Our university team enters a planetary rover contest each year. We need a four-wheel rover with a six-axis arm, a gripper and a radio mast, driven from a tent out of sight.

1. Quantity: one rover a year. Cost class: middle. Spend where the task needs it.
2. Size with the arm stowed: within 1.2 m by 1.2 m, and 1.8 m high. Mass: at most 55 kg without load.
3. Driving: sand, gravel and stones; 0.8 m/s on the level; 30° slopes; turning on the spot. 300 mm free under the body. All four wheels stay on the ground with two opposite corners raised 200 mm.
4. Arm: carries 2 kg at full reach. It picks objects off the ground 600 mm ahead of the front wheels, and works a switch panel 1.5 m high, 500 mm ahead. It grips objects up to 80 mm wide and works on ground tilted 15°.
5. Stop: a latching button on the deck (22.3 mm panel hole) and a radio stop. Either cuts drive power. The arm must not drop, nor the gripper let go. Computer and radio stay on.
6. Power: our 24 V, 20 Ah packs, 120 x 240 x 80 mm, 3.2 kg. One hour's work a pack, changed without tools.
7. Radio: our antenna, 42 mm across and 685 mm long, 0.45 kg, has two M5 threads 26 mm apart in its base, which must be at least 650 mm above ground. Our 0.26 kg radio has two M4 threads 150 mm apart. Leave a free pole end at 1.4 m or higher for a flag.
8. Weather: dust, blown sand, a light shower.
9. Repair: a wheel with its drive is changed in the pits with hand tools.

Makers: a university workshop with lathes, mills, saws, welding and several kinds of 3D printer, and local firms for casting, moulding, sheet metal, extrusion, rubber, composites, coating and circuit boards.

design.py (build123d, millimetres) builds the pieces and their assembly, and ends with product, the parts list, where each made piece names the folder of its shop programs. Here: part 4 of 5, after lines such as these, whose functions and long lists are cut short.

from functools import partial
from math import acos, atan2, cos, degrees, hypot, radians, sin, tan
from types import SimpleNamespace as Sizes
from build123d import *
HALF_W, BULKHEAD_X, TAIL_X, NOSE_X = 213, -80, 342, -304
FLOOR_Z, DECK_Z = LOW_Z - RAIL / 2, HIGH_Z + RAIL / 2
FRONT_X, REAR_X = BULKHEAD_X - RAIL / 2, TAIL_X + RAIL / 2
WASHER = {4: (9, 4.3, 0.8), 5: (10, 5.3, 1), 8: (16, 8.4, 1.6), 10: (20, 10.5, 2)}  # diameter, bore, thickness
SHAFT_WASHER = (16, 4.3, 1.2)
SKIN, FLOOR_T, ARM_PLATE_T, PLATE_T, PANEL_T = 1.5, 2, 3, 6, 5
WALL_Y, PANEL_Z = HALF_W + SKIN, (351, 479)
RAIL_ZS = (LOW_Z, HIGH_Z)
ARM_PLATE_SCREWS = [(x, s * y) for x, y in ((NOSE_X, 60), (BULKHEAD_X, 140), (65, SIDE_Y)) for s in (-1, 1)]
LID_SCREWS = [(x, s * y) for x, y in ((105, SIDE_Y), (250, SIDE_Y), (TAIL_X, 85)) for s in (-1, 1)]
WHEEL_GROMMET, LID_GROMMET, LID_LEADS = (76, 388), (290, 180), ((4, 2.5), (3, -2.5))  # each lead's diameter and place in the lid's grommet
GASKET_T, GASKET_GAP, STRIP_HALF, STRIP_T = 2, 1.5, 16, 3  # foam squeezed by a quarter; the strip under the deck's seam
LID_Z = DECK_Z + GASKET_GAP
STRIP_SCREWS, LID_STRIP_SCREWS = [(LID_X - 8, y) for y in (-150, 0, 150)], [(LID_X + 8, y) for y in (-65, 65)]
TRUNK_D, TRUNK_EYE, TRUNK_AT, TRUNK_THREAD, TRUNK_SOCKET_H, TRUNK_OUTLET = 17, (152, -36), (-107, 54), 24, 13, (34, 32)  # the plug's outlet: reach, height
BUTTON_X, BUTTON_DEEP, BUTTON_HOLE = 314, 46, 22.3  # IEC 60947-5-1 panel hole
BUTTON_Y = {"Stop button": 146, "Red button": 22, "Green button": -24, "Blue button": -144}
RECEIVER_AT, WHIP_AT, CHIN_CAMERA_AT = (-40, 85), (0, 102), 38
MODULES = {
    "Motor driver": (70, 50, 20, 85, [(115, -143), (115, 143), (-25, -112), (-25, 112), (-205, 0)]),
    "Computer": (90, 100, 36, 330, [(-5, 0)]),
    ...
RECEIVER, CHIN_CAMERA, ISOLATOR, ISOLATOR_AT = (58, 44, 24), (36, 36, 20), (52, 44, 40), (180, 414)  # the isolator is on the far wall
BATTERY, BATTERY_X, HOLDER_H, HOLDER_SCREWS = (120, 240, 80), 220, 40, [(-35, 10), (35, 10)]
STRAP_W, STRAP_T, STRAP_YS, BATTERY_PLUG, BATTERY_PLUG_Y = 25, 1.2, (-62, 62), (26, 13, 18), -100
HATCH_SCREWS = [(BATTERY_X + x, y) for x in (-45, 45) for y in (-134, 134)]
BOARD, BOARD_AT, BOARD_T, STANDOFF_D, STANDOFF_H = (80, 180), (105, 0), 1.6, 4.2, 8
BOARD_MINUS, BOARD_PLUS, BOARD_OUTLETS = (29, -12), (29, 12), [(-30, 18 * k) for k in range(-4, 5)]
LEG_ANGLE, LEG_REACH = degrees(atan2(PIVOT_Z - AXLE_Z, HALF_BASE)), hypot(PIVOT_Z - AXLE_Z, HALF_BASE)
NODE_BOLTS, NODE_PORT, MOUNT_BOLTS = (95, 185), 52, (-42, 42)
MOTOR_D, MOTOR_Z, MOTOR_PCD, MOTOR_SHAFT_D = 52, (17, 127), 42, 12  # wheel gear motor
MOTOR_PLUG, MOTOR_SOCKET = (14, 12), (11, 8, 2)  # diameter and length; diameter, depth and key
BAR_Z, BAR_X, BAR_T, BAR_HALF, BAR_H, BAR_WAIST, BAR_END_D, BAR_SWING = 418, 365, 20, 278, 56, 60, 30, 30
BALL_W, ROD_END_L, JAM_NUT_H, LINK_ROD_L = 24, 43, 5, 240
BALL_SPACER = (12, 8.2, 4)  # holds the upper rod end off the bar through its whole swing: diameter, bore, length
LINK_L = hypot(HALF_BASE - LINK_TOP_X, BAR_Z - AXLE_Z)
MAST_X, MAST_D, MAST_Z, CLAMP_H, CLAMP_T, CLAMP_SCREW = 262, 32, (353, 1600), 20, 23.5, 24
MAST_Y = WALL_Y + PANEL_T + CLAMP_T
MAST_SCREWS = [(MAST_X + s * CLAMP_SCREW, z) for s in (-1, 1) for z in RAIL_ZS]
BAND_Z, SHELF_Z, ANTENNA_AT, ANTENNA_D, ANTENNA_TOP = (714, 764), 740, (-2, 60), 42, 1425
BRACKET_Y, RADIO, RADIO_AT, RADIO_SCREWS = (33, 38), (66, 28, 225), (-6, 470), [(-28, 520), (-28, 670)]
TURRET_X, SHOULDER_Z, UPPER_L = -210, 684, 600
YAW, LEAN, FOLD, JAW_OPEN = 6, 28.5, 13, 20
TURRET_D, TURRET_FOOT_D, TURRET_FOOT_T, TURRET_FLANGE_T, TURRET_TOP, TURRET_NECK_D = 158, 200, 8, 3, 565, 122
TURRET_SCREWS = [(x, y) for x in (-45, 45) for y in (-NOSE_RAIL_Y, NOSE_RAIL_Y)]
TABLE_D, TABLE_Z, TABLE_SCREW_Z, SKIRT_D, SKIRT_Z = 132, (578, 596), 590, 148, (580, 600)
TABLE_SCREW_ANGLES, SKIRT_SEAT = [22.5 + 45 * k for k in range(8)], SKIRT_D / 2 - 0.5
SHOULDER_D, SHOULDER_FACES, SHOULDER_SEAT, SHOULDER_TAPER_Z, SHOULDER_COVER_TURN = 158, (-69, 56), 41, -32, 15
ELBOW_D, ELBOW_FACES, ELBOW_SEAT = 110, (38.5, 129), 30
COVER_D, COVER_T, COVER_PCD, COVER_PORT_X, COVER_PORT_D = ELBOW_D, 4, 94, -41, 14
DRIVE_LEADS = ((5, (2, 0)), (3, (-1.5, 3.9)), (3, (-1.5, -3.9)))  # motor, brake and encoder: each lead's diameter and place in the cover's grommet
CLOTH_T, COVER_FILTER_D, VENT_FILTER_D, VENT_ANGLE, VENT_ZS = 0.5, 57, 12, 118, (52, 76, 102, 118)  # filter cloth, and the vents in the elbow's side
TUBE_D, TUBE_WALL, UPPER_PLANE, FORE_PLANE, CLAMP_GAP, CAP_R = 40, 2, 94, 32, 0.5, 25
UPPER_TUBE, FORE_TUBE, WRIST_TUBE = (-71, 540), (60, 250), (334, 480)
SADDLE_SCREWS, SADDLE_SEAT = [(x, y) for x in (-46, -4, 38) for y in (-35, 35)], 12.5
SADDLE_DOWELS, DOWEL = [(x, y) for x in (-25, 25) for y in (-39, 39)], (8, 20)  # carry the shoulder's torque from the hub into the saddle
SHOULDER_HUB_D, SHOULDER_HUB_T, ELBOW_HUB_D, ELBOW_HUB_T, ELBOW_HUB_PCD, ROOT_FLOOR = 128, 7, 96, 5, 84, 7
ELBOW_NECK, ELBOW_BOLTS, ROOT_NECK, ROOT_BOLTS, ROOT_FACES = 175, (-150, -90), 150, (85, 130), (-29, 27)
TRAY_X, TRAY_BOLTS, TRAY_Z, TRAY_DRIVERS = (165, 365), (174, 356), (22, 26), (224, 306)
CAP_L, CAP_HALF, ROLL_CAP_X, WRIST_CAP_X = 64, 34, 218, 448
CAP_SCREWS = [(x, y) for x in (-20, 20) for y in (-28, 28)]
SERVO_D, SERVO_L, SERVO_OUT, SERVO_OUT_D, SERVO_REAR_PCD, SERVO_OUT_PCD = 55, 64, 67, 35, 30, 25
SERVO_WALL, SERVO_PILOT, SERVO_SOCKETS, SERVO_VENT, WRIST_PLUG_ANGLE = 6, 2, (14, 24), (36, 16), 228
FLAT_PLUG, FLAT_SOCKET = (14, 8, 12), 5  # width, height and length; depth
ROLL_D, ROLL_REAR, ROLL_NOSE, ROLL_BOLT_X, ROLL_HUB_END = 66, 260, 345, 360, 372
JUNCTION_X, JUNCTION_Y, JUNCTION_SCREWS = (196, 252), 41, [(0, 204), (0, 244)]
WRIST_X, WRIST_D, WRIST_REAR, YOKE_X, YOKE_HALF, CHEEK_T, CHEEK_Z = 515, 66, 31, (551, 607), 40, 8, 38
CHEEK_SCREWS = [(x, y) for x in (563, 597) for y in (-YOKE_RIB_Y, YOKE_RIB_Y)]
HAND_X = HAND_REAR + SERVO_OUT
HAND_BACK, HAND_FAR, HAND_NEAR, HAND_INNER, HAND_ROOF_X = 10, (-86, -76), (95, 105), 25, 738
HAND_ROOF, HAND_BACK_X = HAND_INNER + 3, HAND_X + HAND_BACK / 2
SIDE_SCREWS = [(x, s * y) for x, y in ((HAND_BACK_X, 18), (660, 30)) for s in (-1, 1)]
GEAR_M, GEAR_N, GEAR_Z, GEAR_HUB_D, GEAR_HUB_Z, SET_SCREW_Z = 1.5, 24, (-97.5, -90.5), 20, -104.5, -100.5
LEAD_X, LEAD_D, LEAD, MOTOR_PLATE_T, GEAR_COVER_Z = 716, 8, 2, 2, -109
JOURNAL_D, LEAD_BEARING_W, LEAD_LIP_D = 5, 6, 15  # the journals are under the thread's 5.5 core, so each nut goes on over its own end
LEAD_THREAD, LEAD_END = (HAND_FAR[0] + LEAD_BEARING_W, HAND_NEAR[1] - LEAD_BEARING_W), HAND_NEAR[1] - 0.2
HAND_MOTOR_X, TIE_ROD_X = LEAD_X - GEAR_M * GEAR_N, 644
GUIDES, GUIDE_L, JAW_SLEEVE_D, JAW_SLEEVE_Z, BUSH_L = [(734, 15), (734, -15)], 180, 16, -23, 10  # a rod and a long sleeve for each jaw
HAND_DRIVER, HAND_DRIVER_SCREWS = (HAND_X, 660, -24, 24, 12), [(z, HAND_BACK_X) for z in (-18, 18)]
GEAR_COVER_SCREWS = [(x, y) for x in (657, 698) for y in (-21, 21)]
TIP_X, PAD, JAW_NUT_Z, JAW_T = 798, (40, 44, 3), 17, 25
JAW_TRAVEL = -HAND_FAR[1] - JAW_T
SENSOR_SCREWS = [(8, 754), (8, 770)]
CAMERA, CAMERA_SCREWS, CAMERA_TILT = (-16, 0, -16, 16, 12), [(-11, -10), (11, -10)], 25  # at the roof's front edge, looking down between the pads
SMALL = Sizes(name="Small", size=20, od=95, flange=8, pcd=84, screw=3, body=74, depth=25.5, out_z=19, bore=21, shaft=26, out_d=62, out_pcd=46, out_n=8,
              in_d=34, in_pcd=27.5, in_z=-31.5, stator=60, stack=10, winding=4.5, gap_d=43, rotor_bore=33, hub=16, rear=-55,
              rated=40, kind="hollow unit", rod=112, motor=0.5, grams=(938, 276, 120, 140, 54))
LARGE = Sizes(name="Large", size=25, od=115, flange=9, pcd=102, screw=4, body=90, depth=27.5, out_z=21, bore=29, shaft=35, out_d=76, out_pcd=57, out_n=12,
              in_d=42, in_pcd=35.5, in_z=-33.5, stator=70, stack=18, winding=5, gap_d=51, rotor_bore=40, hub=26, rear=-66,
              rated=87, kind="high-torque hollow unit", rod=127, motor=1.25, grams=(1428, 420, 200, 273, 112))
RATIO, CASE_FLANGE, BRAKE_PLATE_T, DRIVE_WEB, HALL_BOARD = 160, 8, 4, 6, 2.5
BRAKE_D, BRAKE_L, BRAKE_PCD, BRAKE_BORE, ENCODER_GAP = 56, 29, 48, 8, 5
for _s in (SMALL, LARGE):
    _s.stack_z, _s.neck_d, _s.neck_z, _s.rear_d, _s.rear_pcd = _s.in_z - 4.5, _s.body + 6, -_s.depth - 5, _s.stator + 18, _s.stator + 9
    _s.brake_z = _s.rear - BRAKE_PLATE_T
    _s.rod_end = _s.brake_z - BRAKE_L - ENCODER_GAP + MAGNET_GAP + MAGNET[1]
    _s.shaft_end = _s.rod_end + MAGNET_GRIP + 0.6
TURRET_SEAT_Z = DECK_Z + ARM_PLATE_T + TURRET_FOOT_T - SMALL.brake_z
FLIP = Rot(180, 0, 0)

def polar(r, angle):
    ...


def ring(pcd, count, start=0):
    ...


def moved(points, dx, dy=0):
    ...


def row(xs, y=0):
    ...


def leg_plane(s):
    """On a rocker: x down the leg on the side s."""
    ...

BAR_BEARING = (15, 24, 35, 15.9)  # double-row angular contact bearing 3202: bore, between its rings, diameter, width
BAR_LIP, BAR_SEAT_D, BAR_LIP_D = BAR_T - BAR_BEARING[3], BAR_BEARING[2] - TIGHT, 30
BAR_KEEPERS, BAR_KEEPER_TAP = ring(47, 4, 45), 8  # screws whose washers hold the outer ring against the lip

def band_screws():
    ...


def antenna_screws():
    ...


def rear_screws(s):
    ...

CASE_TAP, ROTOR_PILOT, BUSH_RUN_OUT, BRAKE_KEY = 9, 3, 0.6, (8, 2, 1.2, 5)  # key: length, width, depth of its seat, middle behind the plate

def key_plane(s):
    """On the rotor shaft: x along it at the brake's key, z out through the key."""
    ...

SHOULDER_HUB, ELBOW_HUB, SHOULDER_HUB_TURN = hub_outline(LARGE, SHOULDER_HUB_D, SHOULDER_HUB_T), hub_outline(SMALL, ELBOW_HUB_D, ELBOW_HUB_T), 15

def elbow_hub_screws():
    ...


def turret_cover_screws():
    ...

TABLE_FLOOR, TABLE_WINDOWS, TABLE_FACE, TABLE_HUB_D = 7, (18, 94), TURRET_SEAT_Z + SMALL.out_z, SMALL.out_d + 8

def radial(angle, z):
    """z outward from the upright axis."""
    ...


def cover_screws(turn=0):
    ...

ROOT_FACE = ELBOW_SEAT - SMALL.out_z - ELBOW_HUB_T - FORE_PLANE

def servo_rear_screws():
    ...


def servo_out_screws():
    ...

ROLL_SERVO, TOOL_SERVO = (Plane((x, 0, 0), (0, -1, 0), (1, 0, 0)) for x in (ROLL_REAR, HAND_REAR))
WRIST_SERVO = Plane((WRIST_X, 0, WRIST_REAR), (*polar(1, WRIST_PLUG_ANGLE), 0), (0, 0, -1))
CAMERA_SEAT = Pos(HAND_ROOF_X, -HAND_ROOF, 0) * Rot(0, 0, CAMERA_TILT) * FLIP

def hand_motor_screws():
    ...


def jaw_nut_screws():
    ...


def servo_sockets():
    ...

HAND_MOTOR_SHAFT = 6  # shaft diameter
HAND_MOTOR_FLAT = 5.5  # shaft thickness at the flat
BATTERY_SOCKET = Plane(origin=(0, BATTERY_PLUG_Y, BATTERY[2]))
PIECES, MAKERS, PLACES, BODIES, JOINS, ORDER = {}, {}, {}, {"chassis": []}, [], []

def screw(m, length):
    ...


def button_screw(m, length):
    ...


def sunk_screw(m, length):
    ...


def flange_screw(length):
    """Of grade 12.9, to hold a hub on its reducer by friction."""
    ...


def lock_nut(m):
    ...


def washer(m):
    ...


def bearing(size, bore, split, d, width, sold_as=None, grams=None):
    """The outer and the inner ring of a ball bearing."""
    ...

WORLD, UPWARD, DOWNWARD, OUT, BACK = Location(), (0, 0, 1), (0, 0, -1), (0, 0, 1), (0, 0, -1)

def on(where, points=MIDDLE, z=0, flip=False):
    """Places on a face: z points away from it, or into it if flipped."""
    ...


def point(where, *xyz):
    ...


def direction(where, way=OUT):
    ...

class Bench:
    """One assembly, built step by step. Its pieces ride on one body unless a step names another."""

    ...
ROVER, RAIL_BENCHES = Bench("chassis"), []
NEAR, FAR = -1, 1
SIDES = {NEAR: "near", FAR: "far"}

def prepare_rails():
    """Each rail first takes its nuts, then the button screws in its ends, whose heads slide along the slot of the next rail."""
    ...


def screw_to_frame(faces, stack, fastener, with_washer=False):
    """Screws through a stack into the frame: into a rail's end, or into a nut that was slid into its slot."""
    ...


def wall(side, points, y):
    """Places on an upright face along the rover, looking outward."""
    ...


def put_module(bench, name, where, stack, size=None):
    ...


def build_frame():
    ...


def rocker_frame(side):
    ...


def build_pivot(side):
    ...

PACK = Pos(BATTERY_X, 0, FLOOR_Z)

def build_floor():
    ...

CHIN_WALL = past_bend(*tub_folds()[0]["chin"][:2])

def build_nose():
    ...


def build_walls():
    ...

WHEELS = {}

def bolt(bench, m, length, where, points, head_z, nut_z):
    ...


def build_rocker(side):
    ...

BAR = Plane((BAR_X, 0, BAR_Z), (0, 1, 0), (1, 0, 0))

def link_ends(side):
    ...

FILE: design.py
def build_differential():
    axis = BAR.offset(-BAR_X)
    ROVER.put("Bar pin", axis)
    bench, rings = Bench("bar", "bar"), bearing(3202, *BAR_BEARING, "double-row angular contact ball bearing 3202-2RS, 15 x 35 x 15.9", 66)
    bench.put_bearing(rings, BAR.offset(BAR_LIP), OUT, bench.put("Differential bar", BAR), "chassis")
    bench.put("Shaft washer", on(BAR, BAR_KEEPERS, BAR_T))
    bench.put(button_screw(4, 8), on(BAR, BAR_KEEPERS, BAR_T + SHAFT_WASHER[2]))
    ROVER.fit(bench, BAR)
    ROVER.put(washer(10), on(axis, z=REAR_X, flip=True), [(0, 0, 40), (0, -100, 0)])
    ROVER.put(screw(10, 50), on(axis, z=REAR_X - 2, flip=True), [(0, 0, 80), (0, -100, 0)])
    ROVER.put(washer(10), BAR.offset(BAR_T))
    ROVER.put(lock_nut(10), BAR.offset(BAR_T + 2))


def build_link(side):
    (top, foot), name, rocker = link_ends(side), f"{SIDES[side]} link", f"{SIDES[side]} rocker"
    upper, lower = Plane(top, (0, 1, 0), top - foot), Plane(foot, Vector(0, 1, 0).cross(top - foot), foot - top)
    top_ball, foot_ball = Plane(top, (0, 0, 1), (1, 0, 0)), Plane(foot, z_dir=(0, -side, 0))
    bench = Bench(name, name)
    bench.put("Link rod", upper.offset((LINK_ROD_L - LINK_L) / 2))
    bench.put("Link sleeve", upper.location * Pos(0, 0, -ROD_END_L - JAM_NUT_H) * Rot(0, 90, 0), (1, 0, 0), 260)
    for end, ball, body in ((upper, top_ball, "bar"), (lower, foot_ball, rocker)):
        bench.put("Jam nut", end.offset(-ROD_END_L - JAM_NUT_H))
        bench.put_unit([("Rod end", end, name), ("Rod end ball", ball, body)])
    ROVER.fit(bench, WORLD, (1, 0, 0))
    ROVER.put("Ball spacer", top_ball.offset(-BALL_W / 2 - BALL_SPACER[2]), (1, 0, 0), body="bar")
    ROVER.put(screw(8, 45), top_ball.offset(BALL_W / 2), body="bar")
    ROVER.put(screw(8, 35), foot_ball.offset(BALL_W / 2), body=rocker)


def build_deck():
    deck = Plane.XY.offset(DECK_Z)
    bench, top = Bench("chassis", "arm plate"), deck.offset(ARM_PLATE_T)
    plate = bench.put("Arm plate", deck)
    bench.put("Seam strip", deck.offset(-STRIP_T), BACK, join=(plate, "glue"))  # bedded in sealant
    bench.put(button_screw(5, 8), on(top, STRIP_SCREWS))
    put_module(bench, "Satellite receiver", top.location * Pos(*RECEIVER_AT), ARM_PLATE_T, RECEIVER)
    bench.put("Whip aerial", on(top, [WHIP_AT]))
    bench.put(lock_nut(6), on(deck, [WHIP_AT], flip=True))
    bench.put("Trunk socket", on(top, [TRUNK_AT]))
    bench.put("Trunk nut", on(deck, [TRUNK_AT], flip=True))
    ROVER.fit(bench, deck)
    screw_to_frame(on(deck, ARM_PLATE_SCREWS), ARM_PLATE_T, button_screw(5, 10), with_washer=True)


def close_body():
    """The lid goes on once all leads are plugged in, and the pack goes in last, through the hatch."""
    under = Plane.XY.offset(LID_Z)
    bench, top = Bench("chassis", "lid"), under.offset(SKIN)
    lid = bench.put("Lid", under)
    bench.put("Clinch nut", on(under, HATCH_SCREWS, flip=True), join=(lid, "press"))
    bench.put("Lid gasket", under.offset(-GASKET_T), BACK, join=(lid, "glue"))
    for name, y in BUTTON_Y.items():
        bench.put(name, on(top, [(BUTTON_X, y)]))
        bench.put("Button nut", on(under, [(BUTTON_X, y)], flip=True))
    bench.put("Lid grommet", on(under, [LID_GROMMET]))
    ROVER.fit(bench, under, travel=70)
    screw_to_frame(on(Plane.XY, LID_SCREWS, DECK_Z), GASKET_GAP + SKIN, button_screw(5, 10), with_washer=True)
    ROVER.put(button_screw(5, 8), on(top, LID_STRIP_SCREWS))
    pack = ROVER.put("Battery", PACK, travel=140)
    for where in on(PACK, [(0, y) for y in STRAP_YS]):
        strap = ROVER.place("Battery strap", where)
        ORDER.append({"put": [strap], "in_place": "threaded"})
        JOINS.append([strap, pack, "tie"])
    ROVER.put("Battery plug", PACK * BATTERY_SOCKET.location, join=(pack, "press"))
    bench, seat = Bench("chassis", "hatch"), top.offset(GASKET_GAP)
    hatch = bench.put("Hatch", seat)
    bench.put("Hatch gasket", seat.offset(-GASKET_T), BACK, join=(hatch, "glue"))
    ROVER.fit(bench, seat, [(0, 0, 8), (-20, 0, 0), (0, 0, 60)])
    ROVER.put("Thumb screw", on(seat, HATCH_SCREWS, SKIN), travel=12)


MAST = Pos(MAST_X, MAST_Y, 0)


def build_mast():
    sunk = CLAMP_T - 4
    collars = ROVER.put("Mast collar", wall(FAR, [(MAST_X, z) for z in RAIL_ZS], MAST_Y))
    mast = ROVER.put("Mast", MAST * Rot(0, -90, 0), (1, 0, 0), 200)
    JOINS.extend([collar, mast, "clamp"] for collar in collars)
    screw_to_frame(wall(FAR, MAST_SCREWS, HALF_W), MAST_Y + sunk - HALF_W, screw(5, 55))
    ROVER.put("Mast plug", [MAST * Pos(0, 0, MAST_Z[0]) * FLIP, MAST * Pos(0, 0, MAST_Z[1])], join=(mast, "press"))
    bench, split = Bench("chassis", "antenna"), MAST * Plane.YZ.location
    bench.put_inserts(5, 10, on(split, band_screws(), -CLAMP_GAP), bench.put("Antenna bracket", MAST))
    bench.put("Antenna", MAST * Pos(*ANTENNA_AT, SHELF_Z))
    bench.put(screw(5, 16), on(MAST, antenna_screws(), SHELF_Z - 10, flip=True))
    bench.put("Radio", MAST, (0, 1, 0))
    bench.put(screw(4, 12), on(MAST * Plane.XZ.location, RADIO_SCREWS, -BRACKET_Y[0]))
    ROVER.fit(bench, WORLD, (-1, 0, 0), 100)
    ROVER.put("Antenna clamp", on(split, [(0, z) for z in BAND_Z]))
    ROVER.put(screw(5, 30), on(split, band_screws(), sunk))


BASE = Pos(TURRET_X, 0, 0)
TURRET = BASE * Rot(0, 0, YAW)
SHOULDER = TURRET * Pos(0, 0, SHOULDER_Z) * Rot(90, 0, 0)
UPPER = SHOULDER * Rot(0, 0, LEAN)
UPPER_TUBE_AXIS, ELBOW = UPPER * Pos(0, 0, UPPER_PLANE), UPPER * Pos(UPPER_L, 0, 0)
FORE = ELBOW * Pos(0, 0, FORE_PLANE) * Rot(0, 0, 180 - FOLD)
ALONG = FORE * Plane.YZ.location
MOTORS, ROTORS = {}, {}


def build_drive(housing, joint, s, seat, output, hub, hub_t, bonded_in=None):
    """Builds a joint drive with its output hub, slides it into its housing, and adds the brake and the encoder behind it."""
    rotor, moving, bench = f"{joint} rotor", hub.body, Bench(housing.body, f"{joint} drive")
    case = bench.put(f"{s.name} drive case", seat)
    stator, magnets = bench.put_unit([(f"{s.name} stator", seat, None), (f"{s.name} rotor", seat, rotor)], BACK)
    shaft = bench.put(f"{s.name} rotor shaft", seat, OUT, 120, rotor, (magnets, "glue"))
    JOINS.append([stator, case, "glue"])
    bench.put("Encoder bush", seat * Pos(0, 0, s.shaft_end), BACK, body=rotor, join=(shaft, "press"))
    _, flange, wave = bench.put_unit([(f"{s.name} reducer", seat, None), (f"{s.name} reducer output", output, moving), (f"{s.name} wave generator", seat, rotor)])
    bench.put(screw(3, s.hub + 4), on(seat, ring(s.in_pcd, 6), s.in_z - s.hub, flip=True), travel=80, body=rotor)
    bench.put(screw(s.screw, 16), on(seat, ring(s.pcd, 12), s.flange))
    rod = hub.put(f"{s.name} encoder rod", output, BACK, join=(hub.steps[0]["put"][0], "glue"))
    bench.fit(hub, seat)
    bench.put(flange_screw(hub_t + 5), on(output, ring(s.out_pcd, s.out_n), s.out_z + hub_t), body=moving)
    bench.put(f"{s.name} brake plate", seat * Pos(0, 0, s.brake_z), BACK)
    bench.put("Brake key", seat * key_plane(s).location * Pos(0, 0, BRAKE_BORE / 2 - BRAKE_KEY[2]), body=rotor)
    target, rod_end = Bench(moving, f"{joint} magnet"), output * Pos(0, 0, s.rod_end)
    holder = target.put("Magnet holder", rod_end, join=(rod, "glue"))
    target.put("Encoder magnet", rod_end, BACK, join=(holder, "glue"))
    bench.fit(target, seat, BACK, 60)  # until the magnet meets the rod's end
    housing.fit(bench, seat)
    if bonded_in:  # epoxy fills the play between case and nylon housing, and spreads the reaction over the whole seat
        JOINS.append([case, bonded_in, "glue"])
        housing.put(washer(4), on(seat, rear_screws(s), s.brake_z - DRIVE_WEB, flip=True), travel=70)
        housing.put(screw(4, 16), on(seat, rear_screws(s), s.brake_z - DRIVE_WEB - WASHER[4][2], flip=True), travel=70)
    else:
        housing.put(screw(4, 20), on(seat, rear_screws(s), s.brake_z - TURRET_FOOT_T, flip=True), travel=70)
    brake, board_z = seat * Pos(0, 0, s.brake_z) * FLIP, BRAKE_L + ENCODER_GAP + BOARD_T
    housing.put_unit([("Brake", brake, None), ("Brake disc", brake, rotor)])
    housing.put("Encoder spacer", on(brake, ring(BRAKE_PCD, 3), BRAKE_L))
    housing.put("Encoder board", brake * Pos(0, 0, board_z) * FLIP, BACK)
    housing.put(screw(3, 40), on(brake, ring(BRAKE_PCD, 3), board_z))
    MOTORS[joint], ROTORS[joint] = [stator, magnets], (housing.body, seat, [wave, flange])


def put_cover(bench, host, where, turn=0):
    bench.put_inserts(4, 8, on(where, cover_screws()), host)
    cover = bench.put("Joint cover", where)
    bench.put(button_screw(4, 12), on(where, cover_screws(), COVER_T))
    bench.put("Cover filter", where * Pos(0, 0, COVER_T + 2), join=(cover, "glue"))
    bench.put("Cover grommet", where * Pos(COVER_PORT_X, 0, COVER_T) * Rot(0, 0, turn), join=(cover, "press"))  # closed round the leads, then pushed in


def build_turret():
    bench, table, foot_z = Bench("chassis", "turret"), Bench("shoulder", "turntable"), DECK_Z + ARM_PLATE_T
    bench.put("Turret foot", BASE * Pos(0, 0, foot_z))
    bench.put("Turret housing", BASE)
    bench.put(screw(4, 10), on(BASE, turret_cover_screws(), foot_z + TURRET_FOOT_T + TURRET_FLANGE_T), travel=20)
    table.put("Turntable", TURRET)
    build_drive(bench, "turret", SMALL, BASE * Pos(0, 0, TURRET_SEAT_Z), TURRET * Pos(0, 0, TURRET_SEAT_Z), table, TABLE_FLOOR)
    ROVER.fit(bench, WORLD, UPWARD)
    screw_to_frame(on(BASE, TURRET_SCREWS, DECK_Z), ARM_PLATE_T + TURRET_FOOT_T, screw(5, 16))
    bench, hub, output = Bench("shoulder", "shoulder"), Bench("upper arm", "shoulder hub"), UPPER * Pos(0, 0, SHOULDER_SEAT)
    housing, disc = bench.put("Shoulder housing", SHOULDER), hub.put("Shoulder hub", output)
    dowels = hub.put("Saddle dowel", on(output, SADDLE_DOWELS, LARGE.out_z), join=(disc, "press"))
    build_drive(bench, "shoulder", LARGE, SHOULDER * Pos(0, 0, SHOULDER_SEAT), output * Rot(0, 0, SHOULDER_HUB_TURN), hub, SHOULDER_HUB_T, housing)
    put_cover(bench, housing, SHOULDER * Pos(0, 0, SHOULDER_FACES[0]) * Rot(0, 0, SHOULDER_COVER_TURN) * FLIP, SHOULDER_COVER_TURN)
    ROVER.fit(bench, WORLD, UPWARD)
    ROVER.put(sunk_screw(5, 16), [TURRET * radial(angle, TABLE_SCREW_Z).offset(SKIRT_SEAT).location for angle in TABLE_SCREW_ANGLES], body="shoulder")
    saddle = ROVER.put("Saddle", UPPER_TUBE_AXIS, body="upper arm")
    JOINS.extend([dowel, saddle, "press"] for dowel in dowels)


def put_servo(bench, joint, seat, moving, screws_way=OUT):
    where = FORE * seat.location
    MOTORS[joint] = bench.put_unit([("Wrist servo", where, None), ("Wrist servo output", where, moving)], travel=100)
    bench.put(sunk_screw(4, 12), on(where, servo_rear_screws(), -SERVO_WALL, flip=True), screws_way, 20)
    bench.put_plug("Servo plug", [where * face.location for face in servo_sockets()], MOTORS[joint][0])


def put_clamp_cap(bench, x):
    bench.put("Clamp cap", FORE * Pos(x, 0, 0))
    bench.put(screw(4, 16), on(FORE, moved(CAP_SCREWS, x), CLAMP_GAP + 8))


def build_jaws():
    bench = Bench("lead screw", "jaws")
    bench.put("Lead screw", FORE * Pos(LEAD_X, 0, 0))
    for body, hand, where in (("near jaw", "Right", FORE * Pos(0, 0, JAW_OPEN)), ("far jaw", "Left", FORE * Pos(0, 0, -JAW_OPEN) * FLIP)):
        finger = Bench(body, body)
        jaw = finger.put("Jaw", where)
        finger.put(f"{hand}-hand nut", where * Pos(LEAD_X, 0, JAW_NUT_Z))
        finger.put("Tapping screw", on(where, jaw_nut_screws(), JAW_NUT_Z + 3.5))
        finger.put("Jaw bush", on(where, GUIDES[:1], JAW_T - BUSH_L) + on(where, GUIDES[:1], JAW_SLEEVE_Z + BUSH_L, flip=True), join=(jaw, "glue"))
        finger.put("Jaw pad", where, BACK, join=(jaw, "glue"))
        if hand == "Right":
            finger.put("Range sensor", where * Pos(0, 23, 0), (0, 1, 0))
            finger.put("Tapping screw", on(where * Plane.ZX.location, SENSOR_SCREWS, 27))
        bench.fit(finger, where)
    return bench


def build_hand():
    bench, far, rings = Bench("hand", "hand"), HAND_FAR[0], bearing(635, JOURNAL_D, 11, 19, LEAD_BEARING_W, "ball bearing 635-2RS, 5 x 19 x 6", 8)
    frame = bench.put("Hand frame", FORE)
    bench.put_inserts(4, 8, on(FORE, SIDE_SCREWS, HAND_NEAR[0]), frame)
    bench.put_inserts(3, 6, on(FORE, GEAR_COVER_SCREWS, far, flip=True), frame)
    bench.put_bearing(rings, FORE * Pos(LEAD_X, 0, far), BACK, frame, "lead screw", held="glue")
    for name, seat, screws in (("Hand driver", FORE * Pos(0, -HAND_ROOF, 0) * FLIP, HAND_DRIVER_SCREWS), ("Hand camera", FORE * CAMERA_SEAT, CAMERA_SCREWS)):
        bench.put(name, seat, (0, 1, 0))
        bench.put("Tapping screw", on(seat * Plane.ZX.location, screws, 4))
    return bench, rings


def fill_hand(bench, rings):
    far, near, plate_z = HAND_FAR[0], HAND_NEAR[1], HAND_FAR[0] - MOTOR_PLATE_T
    drive, motor = Bench("hand", "hand motor"), FORE * Pos(HAND_MOTOR_X, 0, 0)
    pinion = motor * Rot(0, 0, 180 / GEAR_N)
    drive.put("Motor plate", FORE * Pos(0, 0, plate_z))
    nose = Pos(0, 0, far) * FLIP
    MOTORS["jaws"] = drive.put_unit([("Hand motor", motor * nose, None), ("Hand gearbox", motor * nose, None), ("Hand motor shaft", pinion * nose, "hand pinion")], BACK)[::2]
    drive.put(button_screw(3, 6), on(FORE, hand_motor_screws(), plate_z, flip=True))
    bench.fit(drive, FORE, BACK)
    bench.fit(build_jaws(), FORE, OUT, 230)
    bench.put("Guide rod", on(FORE, GUIDES, far), travel=210)
    bench.put("Tie rod", FORE * Pos(TIE_ROD_X, 0, 0), travel=210)
    side = Bench("hand", "hand side")
    side.put_bearing(rings, FORE * Pos(LEAD_X, 0, LEAD_THREAD[1]), OUT, side.put("Hand side", FORE), "lead screw", held="glue")
    bench.fit(side, FORE)
    bench.put(button_screw(4, 12), on(FORE, SIDE_SCREWS, HAND_NEAR[0] + 5))
    for x, disc, t, end_screw, body in ((LEAD_X, "Large washer M3", 0.8, screw(3, 8), "lead screw"), (TIE_ROD_X, "Penny washer", 1.2, screw(4, 10), "hand")):
        bench.put(disc, FORE * Pos(x, 0, near), body=body)
        bench.put(end_screw, FORE * Pos(x, 0, near + t), body=body)
    bench.put(screw(4, 10), on(FORE, [(TIE_ROD_X, 0)], plate_z, flip=True))
    for name, where, flat, body in (("Screw gear", FORE * Pos(LEAD_X, 0, 0), JOURNAL_D / 2 - 0.5, "lead screw"), ("Motor gear", pinion, HAND_MOTOR_FLAT - HAND_MOTOR_SHAFT / 2, "hand pinion")):
        gear = Bench(body, name.lower())
        gear.put_inserts(3, 4, on(where * Plane.YZ.location, [(0, SET_SCREW_Z)], GEAR_HUB_D / 2 - 0.4), gear.put(name, where))
        gear.put("Set screw", where * Pos(flat + 8, 0, SET_SCREW_Z) * Rot(0, 90, 0))
        bench.fit(gear, FORE, BACK)
    bench.put("Gear cover", FORE, BACK)
    bench.put(screw(3, 30), on(FORE, GEAR_COVER_SCREWS, GEAR_COVER_Z, flip=True))


def build_wrist():
    bench = Bench("wrist", "wrist")
    housing = bench.put("Wrist housing", FORE)
    bench.put_inserts(4, 8, on(FORE, moved(CAP_SCREWS, WRIST_CAP_X), -CLAMP_GAP), housing)
    bench.put("Idler pin", FORE * Pos(WRIST_X, 0, 0), join=(housing, "glue"))
    put_servo(bench, "wrist bend", WRIST_SERVO, "yoke")
    yoke = Bench("yoke", "yoke")
    yoke.put_inserts(4, 8, on(FORE, CHEEK_SCREWS, CHEEK_Z), yoke.put("Yoke", FORE))
    put_servo(yoke, "tool roll", TOOL_SERVO, "hand")
    bench.fit(yoke, FORE, BACK, 180)
    bench.put(sunk_screw(4, 16), on(FORE * WRIST_SERVO.location, servo_out_screws(), SERVO_OUT + CHEEK_T), body="yoke")
    side = Bench("yoke", "cheek")
    side.put_bearing(bearing(6802, 15, 17.9, 24, 5), FORE * Pos(WRIST_X, 0, CHEEK_Z), BACK, side.put("Yoke cheek", FORE), "wrist", held="glue")
    bench.fit(side, FORE)
    bench.put(screw(4, 16), on(FORE, CHEEK_SCREWS, CHEEK_Z + CHEEK_T), body="yoke")
    hand, rings = build_hand()
    bench.fit(hand, ALONG)
    bench.body = "hand"
    bench.put(sunk_screw(4, 16), on(ALONG, servo_out_screws(), HAND_X + HAND_BACK), travel=150)
    fill_hand(bench, rings)
    return bench


def build_forearm():
    roll = Bench("forearm", "roll")
    housing = roll.put("Roll housing", FORE)
    roll.put_inserts(4, 8, on(FORE, moved(CAP_SCREWS, ROLL_CAP_X), -CLAMP_GAP), housing)
    put_servo(roll, "forearm roll", ROLL_SERVO, "wrist", [(0, 0, 24), (0, 60, 0)])
    roll.put_bearing(bearing(6809, 45, 51.5, 58, 7, "ball bearing 6809-2RS, 45 x 58 x 7", 40), ALONG * Pos(0, 0, ROLL_NOSE - 7), OUT, housing, "wrist", held="glue")
    shelf = FORE * Pos(0, -JUNCTION_Y, 0) * FLIP
    roll.put("Wrist junction", shelf, (0, 1, 0))
    roll.put("Tapping screw", on(shelf * Plane.ZX.location, JUNCTION_SCREWS, 4))
    roll.body = "wrist"
    hub = roll.put("Roll hub", ALONG)
    roll.put(flange_screw(12), on(ALONG, servo_out_screws(), WRIST_TUBE[0]), travel=80)
    roll.put("Wrist tube", FORE, (1, 0, 0), join=(hub, "glue"))
    roll.put(screw(4, 50), FORE * Pos(ROLL_BOLT_X, 0, 24.5))
    roll.fit(build_wrist(), FORE, BACK)
    put_clamp_cap(roll, WRIST_CAP_X)
    bench = Bench("forearm", "forearm")
    root = bench.put("Forearm root", FORE)
    bench.put_inserts(5, 6, on(FORE, row(ROOT_BOLTS), ROOT_FACES[1]), root)
    bench.put("Forearm tube", FORE, (1, 0, 0), 110, join=(root, "glue"))
    bench.put(screw(5, 55), on(FORE, row(ROOT_BOLTS), ROOT_FACES[0], flip=True), travel=70)
    bench.fit(roll, FORE, BACK)
    put_clamp_cap(bench, ROLL_CAP_X)
    return bench


def build_arm():
    # The tubes are bonded into their sockets with epoxy; the cross screws clock them while it sets, and back it up
    ROVER.body = "upper arm"
    bench, hub, output = Bench("upper arm", "upper arm"), Bench("forearm", "elbow hub"), FORE * Pos(0, 0, ELBOW_SEAT - FORE_PLANE) * FLIP
    housing = bench.put("Elbow housing", ELBOW)
    for z, way in zip(VENT_ZS, (-60, -60, 60, 60)):  # two from the front and two from the back, each then pressed outward
        bench.put("Vent filter", ELBOW * Pos(0, 0, z) * Rot(0, 0, VENT_ANGLE - 90), [(0, -3, 0), (0, 0, way)], join=(housing, "glue"))
    bench.put_inserts(5, 6, on(ELBOW, row(ELBOW_BOLTS), UPPER_PLANE - 30, flip=True), housing)
    hub.put("Elbow hub", output)
    build_drive(bench, "elbow", SMALL, ELBOW * Pos(0, 0, ELBOW_SEAT) * FLIP, output, hub, ELBOW_HUB_T, housing)
    put_cover(bench, housing, ELBOW * Pos(0, 0, ELBOW_FACES[1]))
    bench.put("Upper arm tube", UPPER_TUBE_AXIS, (-1, 0, 0), 140, join=(housing, "glue"))
    bench.put(screw(5, 60), on(ELBOW, row(ELBOW_BOLTS), UPPER_PLANE + 30), travel=80)
    tray = Bench("upper arm", "tray")
    tray.put("Driver tray", UPPER_TUBE_AXIS)
    for where in on(UPPER_TUBE_AXIS, row(TRAY_DRIVERS), TRAY_Z[1]):
        put_module(tray, "Motor driver", where, TRAY_Z[1] - TRAY_Z[0])
    bench.fit(tray, UPPER)
    bolt(bench, 5, 55, UPPER_TUBE_AXIS, row(TRAY_BOLTS), TRAY_Z[1], -TUBE_D / 2)
    ROVER.fit(bench, UPPER, travel=200)
    ROVER.put("Shoulder cap", UPPER_TUBE_AXIS)
    ROVER.put(washer(5), on(UPPER_TUBE_AXIS, SADDLE_SCREWS, SADDLE_SEAT))
    ROVER.put(screw(5, 45), on(UPPER_TUBE_AXIS, SADDLE_SCREWS, SADDLE_SEAT + WASHER[5][2]))  # through cap and saddle into the metal hub, to 1 N m
    ROVER.fit(build_forearm(), UPPER, BACK, 120)
    ROVER.put(sunk_screw(5, 12), on(FORE, elbow_hub_screws(), ROOT_FACE - ROOT_FLOOR, flip=True), body="forearm")


build_frame()
for _side in SIDES:
    build_pivot(_side)
build_walls()
build_differential()
build_floor()
for _side in SIDES:
    build_rocker(_side)
    build_link(_side)
build_deck()
build_turret()
build_arm()
ROVER.body = "chassis"
ROVER.put("Trunk plug", Pos(*TRUNK_AT, DECK_Z + ARM_PLATE_T), travel=20)
build_nose()  # from below and after the turret, whose leads plug into the driver in it
build_mast()
close_body()
prepare_rails()
ORDER[:] = [s for s in ORDER[::-1] if "group" in s] + [s for s in ORDER if "group" not in s]


# ---------------------------------------------------------------- joints and drives
def joint(name, fixed, moving, where, way=OUT, kind="hinge", **more):
    return {"name": name, "type": kind, "on": fixed, "moves": moving, "at": point(where, 0, 0, 0), "axis": direction(where, way), **more}


JOINTS = [joint("differential", "chassis", "bar", BAR, range=[-BAR_SWING, BAR_SWING], holds_by="load")]
LOOPS, UNFOLDED = [], {"elbow": 60}  # the stowed hand lies on the shoulder
for _side, _name in SIDES.items():
    _top, _foot = link_ends(_side)
    JOINTS += [joint(f"{_name} rocker", "chassis", f"{_name} rocker", rocker_frame(_side), holds_by="load"),
               joint(f"{_name} link", "bar", f"{_name} link", Plane(_top, (0, 1, 0), _top - _foot), kind="ball", range=[-25, 25])]
    LOOPS.append({"between": [f"{_name} link", f"{_name} rocker"], "at": list(_foot), "axis": [0, 1, 0], "type": "ball"})
JOINTS += [{**joint(name, rocker, name, axle), "axis": [0, -1, 0]} for name, (rocker, axle, *_) in WHEELS.items()]
JOINTS += [
    joint("turret", "chassis", "shoulder", TURRET * Pos(0, 0, TURRET_SEAT_Z), range=[-135 - YAW, 135 - YAW], after={"elbow": 90, "shoulder": 70}),
    joint("shoulder", "shoulder", "upper arm", SHOULDER * Pos(0, 0, SHOULDER_SEAT), range=[-10, 155], after={"elbow": 150}),
    joint("elbow", "upper arm", "forearm", ELBOW * Pos(0, 0, ELBOW_SEAT), BACK, range=[0, 165]),
    joint("forearm roll", "forearm", "wrist", ALONG * Pos(0, 0, ROLL_REAR + SERVO_L), range=[-180, 180], after=UNFOLDED),
    joint("wrist bend", "wrist", "yoke", FORE * Pos(WRIST_X, 0, 0), range=[-90, 90], after=UNFOLDED),
    joint("tool roll", "yoke", "hand", ALONG * Pos(0, 0, HAND_X), range=[-180, 180], after=UNFOLDED),
    joint("jaws", "hand", "near jaw", FORE * Pos(*GUIDES[0], JAW_OPEN), kind="slide", range=[-JAW_OPEN, JAW_TRAVEL - JAW_OPEN]),
    joint("far jaw", "hand", "far jaw", FORE * Pos(*GUIDES[1], -JAW_OPEN), BACK, kind="slide"),
    joint("lead screw", "hand", "lead screw", FORE * Pos(LEAD_X, 0, 0)),
    joint("hand pinion", "hand", "hand pinion", FORE * Pos(HAND_MOTOR_X, 0, HAND_FAR[0])),
]
JOINTS += [joint(f"{name} rotor", body, f"{name} rotor", seat) for name, (body, seat, _) in ROTORS.items()]
COUPLES = [{"follows": f"{name} rotor", "drive": name, "ratio": -RATIO, "between": pair, "unit": True} for name, (_, _, pair) in ROTORS.items()] + [
    {"follows": "lead screw", "drive": "jaws", "ratio": -360 / LEAD, "between": ["Lead screw-1", "Right-hand nut-1"]},
    {"follows": "far jaw", "drive": "lead screw", "ratio": -LEAD / 360, "between": ["Left-hand nut-1", "Lead screw-1"], "left": True},
    {"follows": "hand pinion", "drive": "lead screw", "ratio": -1, "between": ["Motor gear-1", "Screw gear-1"]},
]
# Rated, peak, speed, brake. The shoulder's high-torque unit is rated 87 N m at 2,000 rpm (it runs at 530), bears 140 on average and 229 at a start or a bump.
# The jaws' forces are those of both jaws together, their speed that of one. The self-locking screw holds the grip without current.
RATINGS = {"turret": (40, 92, 30, True), "shoulder": (LARGE.rated, 229, 20, True), "elbow": (40, 92, 30, True),
           "forearm roll": (10, 24, 60, True), "wrist bend": (10, 24, 60, True), "tool roll": (10, 24, 90, True), "jaws": (100, 250, 7.3, False)}
DRIVES = [{"joint": name, "by": list(parts[-2:]), "rated": 12, "peak": 25, "speed": 456, "brake": True} for name, parts in WHEELS.items()]
DRIVES += [{"joint": name, "by": MOTORS[name], "rated": rated, "peak": peak, "speed": speed, "brake": brake} for name, (rated, peak, speed, brake) in RATINGS.items()]

# ---------------------------------------------------------------- cables
CABLES, BLACK_CABLE, GREEN_CABLE, RED_CABLE = [], "black rubber", "#1c8a4c plastic", "#b3261e plastic"


def cable(d, finish, *runs):
    """Each run is a body, the frame that its points are given in, and the points."""
    route = [(body, Vector(point(frame, *p))) for body, frame, *points in runs for p in points]
    legs = [(b[1] - a[1]).normalized() for a, b in zip(route, route[1:])]
    ways = [(a + b).normalized() for a, b in zip(legs[:1] + legs, legs + legs[-1:])]
    CABLES.append({"d": d, "finish": finish, "through": [[body, list(at), [round(v, 4) for v in way]] for (body, at), way in zip(route, ways)]})


def inside(*points):
    return "chassis", WORLD, *points


def top_of(name, k=0, dx=0, dy=0, lift=0):
    """A point on top of a module."""
    _, _, high, _, places = MODULES[name]
    return places[k][0] + dx, places[k][1] + dy, FLOOR_Z + high + lift


def lead(name, k=0, dx=0, dy=0, rise=22):
    """From a module's terminal straight up."""
    return top_of(name, k, dx, dy), top_of(name, k, dx, dy, rise)


def outlet(k, rise=30):
    x, y, z = BOARD_AT[0] + BOARD_OUTLETS[k][0], BOARD_AT[1] + BOARD_OUTLETS[k][1], FLOOR_Z - FLOOR_T + STANDOFF_H + BOARD_T
    return (x, y, z), (x, y, z + rise)


def plug_of(k, dx=0, motor=False):
    """Down into a floor driver's supply plug or its motor plug."""
    x, y = MODULES["Motor driver"][4][k]
    y += (MODULES["Motor driver"][1] / 2 + 8) * (1 if motor else -1)
    return (x + dx, y, FLOOR_Z + 40), (x + dx, y, FLOOR_Z + (16 if motor else 13))


def stud(at):
    """Down onto one of the power board's two inlet terminals."""
    x, y, z = BOARD_AT[0] + at[0], BOARD_AT[1] + at[1], outlet(0)[0][2]
    return (x, y, z + 36), (x, y, z)


def servo_plug(seat, k, dy=0, rise=12):
    """Straight out from a servo's plug."""
    return [tuple(seat.from_local_coords((SERVO_D / 2 + FLAT_PLUG[2] + out, dy, SERVO_SOCKETS[k]))) for out in (0, rise)]


COVER_PASS = (13, 6.5, -0.5, -7)  # heights over a joint cover's seat that take the leads straight through its grommet


def drive_leads(joint, s, *runs):
    """The motor's, the brake's and the encoder's cable, side by side along the runs and in through the drive's cover."""
    body, seat, _ = ROTORS[joint]
    ends = ((BLACK_CABLE, [(-35, 0, s.brake_z - 14), (4 - s.stator / 2, 0, s.stack_z - s.stack - s.winding - HALL_BOARD)]),
            (RED_CABLE, [(-35, 6, s.brake_z - 26), (-27, 7, s.brake_z - 15)]),
            (GREEN_CABLE, [(-34, -5, s.brake_z - 38), (-26, -2, s.brake_z - BRAKE_L - ENCODER_GAP - BOARD_T - 1.5)]))
    for (d, (dx, dy)), (finish, last) in zip(DRIVE_LEADS, ends):
        beside = [(b, f, *[(x + dx, y + dy, z) for x, y, z in points]) for b, f, *points in runs]
        cable(d, finish, *beside, (body, seat, *last))


def wire_supply():
    pack_y, pack_z = BATTERY_PLUG_Y - BATTERY_PLUG[1] / 2, FLOOR_Z + BATTERY[2] + 11
    switch_in, switch_out = ((ISOLATOR_AT[0] + s * ISOLATOR[0] / 4, HALF_W - ISOLATOR[2], ISOLATOR_AT[1]) for s in (-1, 1))
    cable(7, RED_CABLE, inside((BATTERY_X + 6, pack_y, pack_z), (226, -128, 443), (218, -156, 424), *lead("Main fuse", dx=15)[::-1]))
    cable(7, BLACK_CABLE, inside((BATTERY_X - 6, pack_y, pack_z), (210, -128, 446), (184, -144, 452), (152, -126, 454), (136, -60, 434), *stud(BOARD_MINUS)))
    cable(7, RED_CABLE, inside(*lead("Main fuse", dx=-15), (164, -150, 424), (149, -100, 438), (148, 0, 446), (149, 100, 436), (162, 148, 417), switch_in))
    cable(7, RED_CABLE, inside(switch_out, (197, 150, 418), (220, 142, 436), (243, 158, 442), *lead("Contactor", dx=-14, rise=14)[::-1]))
    cable(7, RED_CABLE, inside(*lead("Contactor", dx=14), (262, 148, 456), (205, 138, 460), (152, 122, 458), (136, 60, 436), *stud(BOARD_PLUS)))
    cable(7, RED_CABLE, inside(switch_out, (202, 171, 410), (209, 169, 402), *lead("Fuse block", dx=14, rise=15)[::-1]))
    cable(5, RED_CABLE, inside(*lead("Fuse block", dx=-14, rise=10), (200, 140, 396), (272, 136, 398), (290, 112, 398), (290, -100, 398), (276, -140, 402), *lead("Converter", dx=-20)[::-1]))
    cable(5, BLACK_CABLE, inside(*lead("Converter", dx=-20, dy=12, rise=14), (230, -140, 398), (165, -134, 398), (148, -100, 398), (146, -40, 398), *stud(BOARD_MINUS)[1:]))
    cable(3, RED_CABLE, inside(*lead("Fuse block", dy=-8, rise=8), (216, 141, 385), (290, 138, 382), *lead("Precharge unit", dx=-8, dy=14, rise=12)[::-1]))
    cable(3, RED_CABLE, inside(*lead("Precharge unit", dy=14), (298, 124, 418), (284, 156, 426), top_of("Contactor", dx=14)))
    cable(4, BLACK_CABLE, inside(*lead("Converter", dx=25), (305, -90, 405), *lead("Safety controller", dy=-25)[::-1]))
    for name, y in (("Computer", -40), ("Network switch", -30)):
        cable(4, BLACK_CABLE, inside(*lead("Converter", dx=15, dy=-y / 3 - 5, rise=45), (240, y - 125, 462), (130, y - 105, 464), (60, y - 20, 440), *lead(name, dx=10, dy=y)[::-1]))
    for k, driver, d, over in ((0, 0, 7, [(92, -140, 418)]), (1, 2, 7, [(20, -130, 420)]), (3, 4, 6, [(-60, -56, 418)]), (7, 3, 7, [(20, 66, 420)]), (8, 1, 7, [])):
        cable(d, BLACK_CABLE, inside(*outlet(k, 40), *over, *plug_of(driver, -3)))
    cable(7, BLACK_CABLE, inside(*outlet(2, 34), (58, -60, 410), *lead("Brake chopper", dx=8, dy=15, rise=14)[::-1]))
    for k, d, (dx, dy) in ((4, 7, (0, -5)), (5, 6, (-5, 2)), (6, 6, (4, 5))):
        x, y = TRUNK_AT[0] + dx, TRUNK_AT[1] + dy
        cable(d, BLACK_CABLE, inside(*outlet(k, 40), (40, 12 * k - 40, 430), (-60, y - 4, 420 + dx), (x + 6, y, 436), (x, y, DECK_Z + ARM_PLATE_T - TRUNK_SOCKET_H)))

def wire_stop():
    contacts, safety = LID_Z + SKIN - BUTTON_DEEP, partial(lead, "Safety controller")
    for s in (-1, 1):  # the stop button's two channels; the contactor's coil and its mirror contact
        cable(3, RED_CABLE, inside(*safety(dx=4 * s + 4, dy=28), (BUTTON_X + 5 * s, 120, 402), (BUTTON_X + 5 * s, BUTTON_Y["Stop button"], contacts)))
        cable(3, BLACK_CABLE, inside(*safety(dx=4 * s - 8, dy=28, rise=10), (306 + 2 * s, 130, 392), (304, 168 + 6 * s, 390), (290, 168 + 8 * s, 388)))
    cable(3, BLACK_CABLE, inside(*safety(dx=12, dy=20, rise=10), *lead("Precharge unit", dx=10, dy=-14, rise=10)[::-1]))
    for name in list(BUTTON_Y)[1:]:
        y = BUTTON_Y[name]
        cable(3, BLACK_CABLE, inside(*safety(dx=8, dy=y / 8, rise=15), (BUTTON_X + 4, y, contacts - 20), (BUTTON_X + 4, y, contacts)))
    cable(3, BLACK_CABLE, inside(*safety(dx=-10, rise=60), (298, 90, 444), (270, 134, 468), (140, 132, 468), (40, 104, 455), (*WHIP_AT, DECK_Z - 11)))
    for finish, dy in ((RED_CABLE, 0), (GREEN_CABLE, 5)):  # the computer's heartbeat, and its bus
        cable(3, finish, inside(*lead("Computer", dx=30, dy=dy - 24), (70, dy - 100, 436), (150, dy - 178, 440), (270, dy - 176, 440), (298, dy - 110, 430), *safety(dx=-10, dy=dy - 20)[::-1]))
    bus_end = (TRUNK_AT[0] + 6, TRUNK_AT[1] - 2, DECK_Z + ARM_PLATE_T - TRUNK_SOCKET_H)
    cable(4, GREEN_CABLE, inside(*safety(dx=-4, dy=-30, rise=14), (296, -120, 412), (250, -184, 412), (150, -184, 408), *plug_of(0, 4)))
    for a, b, over in ((0, 2, [(70, -164, 412)]), (2, 4, [(-62, -112, 408), (-92, -66, 404), (-170, -48, 404)]), (4, 3, [(-150, 10, 404), (-70, 68, 404)]), (3, 1, [(40, 84, 408)])):
        cable(4, GREEN_CABLE, inside(*plug_of(a, 5)[::-1], *over, *plug_of(b, 3)))
    cable(4, GREEN_CABLE, inside(*plug_of(1, 5)[::-1], (60, 96, 426), (-60, 62, 434), (-94, 54, 444), bus_end))


def wire_body():
    cable(3, BLACK_CABLE, inside(*lead("Inertial unit"), (25, 60, 405), *lead("Computer", dx=10, dy=40, rise=10)[::-1]))
    cable(3, BLACK_CABLE, inside((*RECEIVER_AT, DECK_Z - 2), (*RECEIVER_AT, 445), *lead("Computer", dx=-20, dy=40)[::-1]))
    cable(5, BLACK_CABLE, inside(*lead("Computer", dx=-35), (-85, 0, 412), *lead("Network switch", dx=15)[::-1]))
    cable(3, BLACK_CABLE, ("chassis", CHIN_WALL, (CHIN_CAMERA_AT, 0, SKIN + CHIN_CAMERA[2]), (CHIN_CAMERA_AT, 5, 50)), inside((-150, 30, 425), *lead("Computer", dx=-35, dy=20)[::-1]))
    drive_leads("turret", SMALL, inside(*plug_of(4, motor=True)[::-1], (-232, 16, 414), (-248, 0, 436), (-248, 0, 444)))
    (x, y), (d, dy) = LID_GROMMET, LID_LEADS[0]
    cable(d, BLACK_CABLE, inside(*lead("Network switch", dy=35), (-112, 30, 440), (-64, 30, 444), (-30, 130, 440), (140, 160, 448), (240, 184, 448), (x - 8, y + dy, 454), (x, y + dy, 470), (x, y + dy, 482), (x, y + dy, 492),
                                 (296, 215, 512), (300, 262, 470), (280, 292, 444), (262, 295, 452), (258, 295, RADIO_AT[1])))
    radio_top, (ax, ay) = RADIO_AT[1] + RADIO[2], ANTENNA_AT
    cable(4, BLACK_CABLE, ("chassis", MAST, (ax, ay - 4, radio_top), (ax, ay, SHELF_Z - 20), (ax, ay, SHELF_Z)))


def wire_wheels():
    for side, name in SIDES.items():
        body, rocker = f"{name} rocker", rocker_frame(side)
        for end in (-1, 1):
            leg, other = (rocker * leg_plane(s * side * end).location for s in (-1, 1))
            driver = (side + 1) // 2 + (2 if end < 0 else 0)
            for d, finish, (dx, dz), y in ((5, BLACK_CABLE, (2.6 * end, 0), 7.5), (3, GREEN_CABLE, (0, 4 * end), -7)):
                gx, gz = WHEEL_GROMMET[0] + dx, WHEEL_GROMMET[1] + dz
                start = inside(*plug_of(driver, y / 3, motor=True)[::-1], (gx + 12 * end, side * 168, gz + 10), (gx, side * 192, gz), (gx, side * WALL_Y, gz), (gx, side * 230, gz - 1), (gx / 2 + 8 * end, side * 262, gz - 34))
                port = [(body, leg, (NODE_PORT, y / 3, -38), (NODE_PORT + 2, y / 3, -12))]
                if end > 0 and d < 4:
                    port = [(body, other, (NODE_PORT - 2, 0, -42), (NODE_PORT - 2, -3, -18), (NODE_PORT - 2, -2, 24)), (body, rocker, (0, -46, 40)), (body, leg, (NODE_PORT, 0, 26), (NODE_PORT + 3, -2, 8))]
                cable(d, finish, start, *port, (body, leg, (74, y, 0), (200, y, 0), (LEG_REACH - 90, y, 0), (LEG_REACH - 42, y / 2, -7), (LEG_REACH - 12, y / 3, -7), (LEG_REACH, y / 3, MOTOR_Z[0] - MOTOR_PLUG[1])))


# The supply and the bus cross the wrist's bend in flat loops on its far side, 260 long, and keep a radius of 3.5 diameters or more through its whole range
WRIST_LOOPS = ([(468, -53, 9), (453, -64, -14), (456, -67, -43), (476, -68, -63), (504, -67, -67), (531, -66, -56), (551, -68, -36), (566, -61, -13)],
               [(464, -49, 13), (451, -58, -10), (455, -60, -38), (473, -62, -57), (501, -65, -61), (528, -67, -50), (548, -66, -30), (563, -59, -6)])


def wire_arm():
    (gx, gy), (reach, high), (first, second), top = TRUNK_AT, TRUNK_OUTLET, TRAY_DRIVERS, UPPER_PLANE + TRAY_Z[1]
    upper, fore, wrist, yoke, hand = (lambda *points, body=body: (body, UPPER if body == "upper arm" else FORE, *points) for body in ("upper arm", "forearm", "wrist", "yoke", "hand"))
    trunk_end, outlet_z, plug_y = (*TRUNK_EYE, 86), DECK_Z + ARM_PLATE_T + high, MODULES["Motor driver"][1] / 2 + FLAT_PLUG[2]
    # The loop behind the turret is the slack for its whole turn
    cable(TRUNK_D, BLACK_CABLE, inside((gx, gy + reach, outlet_z), (gx - 6, 112, outlet_z + 2), (-152, 144, 524), (-208, 172, 534), (-200, 230, 530), (-120, 238, 524), (-58, 184, 530), (-46, 118, 548)),
          ("shoulder", WORLD, (-14, 68, 576), (14, 58, 622), (-8, 50, 676)), upper((150, -32, 6), (*TRUNK_EYE, 50), trunk_end))
    for d, x, sag in ((7, first, 62), (6, second, 70)):
        cable(d, BLACK_CABLE, upper(trunk_end, (168, -48, 100), (x - 28, -sag + 4, 108), (x - 10, -sag, top + 4), (x - 3, -plug_y, top + 9)))
    cable(4, GREEN_CABLE, upper(trunk_end, (164, -54, 94), (first - 36, -74, 88), (first + 6, -88, 104), (first + 14, -64, top + 6), (first + 3, -plug_y, top + 9)))
    cable(4, GREEN_CABLE, upper((first + 5, -plug_y, top + 9), (first + 22, -58, top + 4), (second - 36, -82, 96), (second + 6, -96, 104), (second + 16, -68, top + 6), (second + 3, -plug_y, top + 9)))
    drive_leads("shoulder", LARGE, upper((first, plug_y, top + 10), (first - 14, 52, top + 8), (170, 42, top - 4), (135, 40, 70)),
                ("shoulder", SHOULDER, (88, 54, -10), (74, 44, -80), (16, 10, -108), (-30, -8, -100),
                 *[(*polar(COVER_PORT_X, SHOULDER_COVER_TURN), SHOULDER_FACES[0] - out) for out in COVER_PASS]))
    drive_leads("elbow", SMALL, upper((second, plug_y, top + 10), (second + 16, 52, top + 12), (352, 34, top + 16), (390, -4, top + 16), (450, -30, top + 16), (510, -20, top + 36),
                                      (UPPER_L - 48, -2, top + 38), *[(UPPER_L + COVER_PORT_X, 0, ELBOW_FACES[1] + out) for out in COVER_PASS]))
    # The loops on the far side of the elbow and of the yoke are the slack for their joints
    cable(6, BLACK_CABLE, upper(trunk_end, (170, -44, 92), (230, -36, 98), (320, -38, 104), (376, -52, 108), (410, -72, 92), (452, -52, 60), (492, -50, 33)),
          fore((84, 58, -31), (50, 44, -44), (30, 10, -46), (62, -4, -45), (104, 22, -45), (140, 30, -41), (152, -30, -36), (170, -52, -13), (JUNCTION_X[0], -49, -3)))
    top_y, driver_x, driver_y = -JUNCTION_Y - 16, HAND_DRIVER[1], -HAND_ROOF - HAND_DRIVER[4] / 2
    cable(4, GREEN_CABLE, upper((second + 5, -plug_y, top + 9), (second + 24, -50, top + 14), (350, -20, top + 26), (366, 34, 120), (388, 32, 100), (402, 8, 126), (418, -32, 112), (440, -42, 96), (480, -48, 84), (544, -60, 72)),
          fore((40, 58, 14), (84, 52, 18), (140, 46, 24), (166, 4, 27), (170, -44, 36), (196, -72, 20), (214, top_y, 8)))
    cable(6, BLACK_CABLE, fore((237, top_y, -12), (242, -70, -11), (255, -76, -7), (268, -71, -3), *servo_plug(ROLL_SERVO, 0, rise=18)[::-1]))
    for d, finish, k in ((6, BLACK_CABLE, 0), (4, GREEN_CABLE, 1)):
        z = 6 * k - 3
        cable(d, finish, fore(*servo_plug(ROLL_SERVO, 1, -z, 16), (308 + 14 * k, -92 + 22 * k, 14), (346 + 8 * k, -68 + 14 * k, 34), (366, -20, 48 + z)),
              wrist((384, 34 + 10 * k, 26), (404, 30, -30), (424, -34 - 8 * k, -22), (458, -44, 8 + z), *servo_plug(WRIST_SERVO, 1, z, 8)[::-1]))
        cable(d, finish, wrist(*servo_plug(WRIST_SERVO, 0, z, 4), *WRIST_LOOPS[k][:4]), yoke(*WRIST_LOOPS[k][4:], *servo_plug(TOOL_SERVO, 0, -z, 4)[::-1]))
    cable(4, GREEN_CABLE, yoke(*servo_plug(TOOL_SERVO, 1), (570, -60, -36), (566, -60, -79)), hand((604, -56, -95), (636, -46, -70), (640, driver_y, HAND_DRIVER[2])))
    # The hand's bus and supply cross all three wrist joints, and each has its slack in an open loop on the far side of the wrist tube
    cable(4, GREEN_CABLE, fore((240, top_y, 10), (262, -64, 22), (300, -46, 44), (350, 10, 48)),
          wrist((380, 50, 34), (388, 58, -24), (414, 58, -62), (450, 56, -48), (456, 50, 4), (482, 44, 48)), yoke((540, 6, 58), (580, -42, 52)),
          hand((612, -46, 56), (634, -38, 44), (638, driver_y, HAND_DRIVER[3])))
    cable(4, BLACK_CABLE, fore((232, top_y, -6), (262, -78, 4), (318, -62, 30), (352, -24, 40)),
          wrist((378, 10, 30), (392, 30, 4), (394, 36, -50), (426, 40, -90), (468, 44, -70), (474, 50, -14), (506, 56, 10)), yoke((560, 54, -6), (586, 47, -28), (602, 44, -48)),
          hand((612, 20, -58), (614, -26, -58), (628, -38, -44), (632, driver_y, HAND_DRIVER[2])))
    for s, finish in ((-1, RED_CABLE), (1, BLACK_CABLE)):
        x = HAND_MOTOR_X + 9 * s
        cable(2, finish, hand((driver_x + 3, driver_y, 2 * s), (x, driver_y, -16), (x, -30, -40), (x, -20, -38), (x, -19, -12), (x, -8, -4), (x, 0, HAND_FAR[0] + 71)))
    # The range sensor's lead stays outside the hand's frame, and reaches the jaw from below in a loop
    cable(3, GREEN_CABLE, hand((648, driver_y, HAND_DRIVER[3]), (644, -38, 52), (620, -30, 70), (615, 0, 72), (622, 31, 72), (660, 34, 78)),
          ("near jaw", FORE * Pos(0, 0, JAW_OPEN), (704, 42, 52), (730, 38, 16), (748, 32, 9)))
    (x, y), (d, dy), back = LID_GROMMET, LID_LEADS[1], [tuple((CAMERA_SEAT * Pos(CAMERA[0] - out, CAMERA[4] / 2, 0)).position) for out in (0, 12)]
    # The hand camera's lead has its slack in a coil on the deck
    cable(d, BLACK_CABLE, hand(*back, (660, -45, 10), (622, -46, 20), (594, -56, 38)), yoke((560, -20, 62), (530, 46, 54)), wrist((470, 60, 20), (410, 40, 40), (372, -40, 36)),
          fore((330, -74, -6), (280, -62, -28), (210, -50, -26), (150, -40, -34), (110, -18, -48), (40, -22, -54), (14, 20, -54), (56, 58, -40)),
          upper((504, -58, 20), (470, -62, 46), (380, -40, 74), (260, -30, 70), (176, -46, 56), (170, -56, 4)),
          inside((20, 64, 640), (110, 130, 618), (230, 205, 598), (274, 190, 540), (250, 166, 494), (190, 160, 483), (136, 150, 482), (112, 104, 482), (60, 96, 482), (36, 150, 482), (90, 186, 482), (190, 186, 482),
                 (232, 186, 486), (272, 178, 506),
                 (x, y + dy, 494), (x, y + dy, 482), (x, y + dy, 470), (x - 10, y + dy, 452), (230, 176, 452), (130, 160, 440), (40, 60, 440), *lead("Computer", dx=20, dy=40)[::-1]))


# Rails. 24 V: the pack, 80 A, through its plug, the 60 A fuse and the isolator, on single leads of 10 mm2. A fuse block beside the isolator feeds the
# converter (10 A, 2.5 mm2) and the precharge unit (5 A). 12 V, 10 A: the converter, for computer, switch and safety controller.
# Drive 24 V: through the contactor to the power board's bolted 85 A terminals. Its nine fused outlets: four wheel drivers, brake chopper and shoulder driver
# (15 A each, 2 x 1.5 mm2); turret driver, elbow driver and wrist junction (10 A each, 2 x 1 mm2). Shoulder, elbow and wrist have a pair each in the trunk.
# The junction feeds the three servos one after another, and the hand driver through a 3 A fuse (2 x 0.5 mm2); that feeds the range sensor.
# Each of the seven drivers (20 A) runs one motor with its Hall sensors and its 24 V brake, and on the arm the encoder of its joint; a wheel's driver
# cuts its current back by the winding's thermistor. The servos have drivers, encoders and brakes built in, and park on their brakes when they stand.
# The hand driver limits its motor to 12 V and sets the grip by the current.
# The green cable holds the CAN pair and the enable pair. It is one line with 120 ohm at each end: computer, safety controller, the five floor drivers, trunk,
# shoulder, elbow, junction, hand driver (with the range sensor on a short stub), tool roll, wrist bend, forearm roll.
# Cameras, receiver and inertial unit are on USB, the radio on the switch's PoE.
# Stop circuit. Both NC contacts of the stop button, the red button, the radio stop and the computer's heartbeat are inputs of the safety controller.
# Any of them opens the contactor's coil and the enable pair, on which every driver and servo shuts its bridge and lets its brake close, whatever the rail's
# voltage; the chopper takes what the motors feed back. The stop is latched: only the blue button resets it, and only if the mirror contact shows the contactor
# open. The green button then precharges the rail for half a second and closes the contactor. The computer reads all this on the bus.
# Each cable holds both leads of its circuit, but for those of the pack, the converter's input, the precharge and the hand motor; the antenna is passive.
wire_supply()
wire_stop()
wire_body()
wire_wheels()
wire_arm()
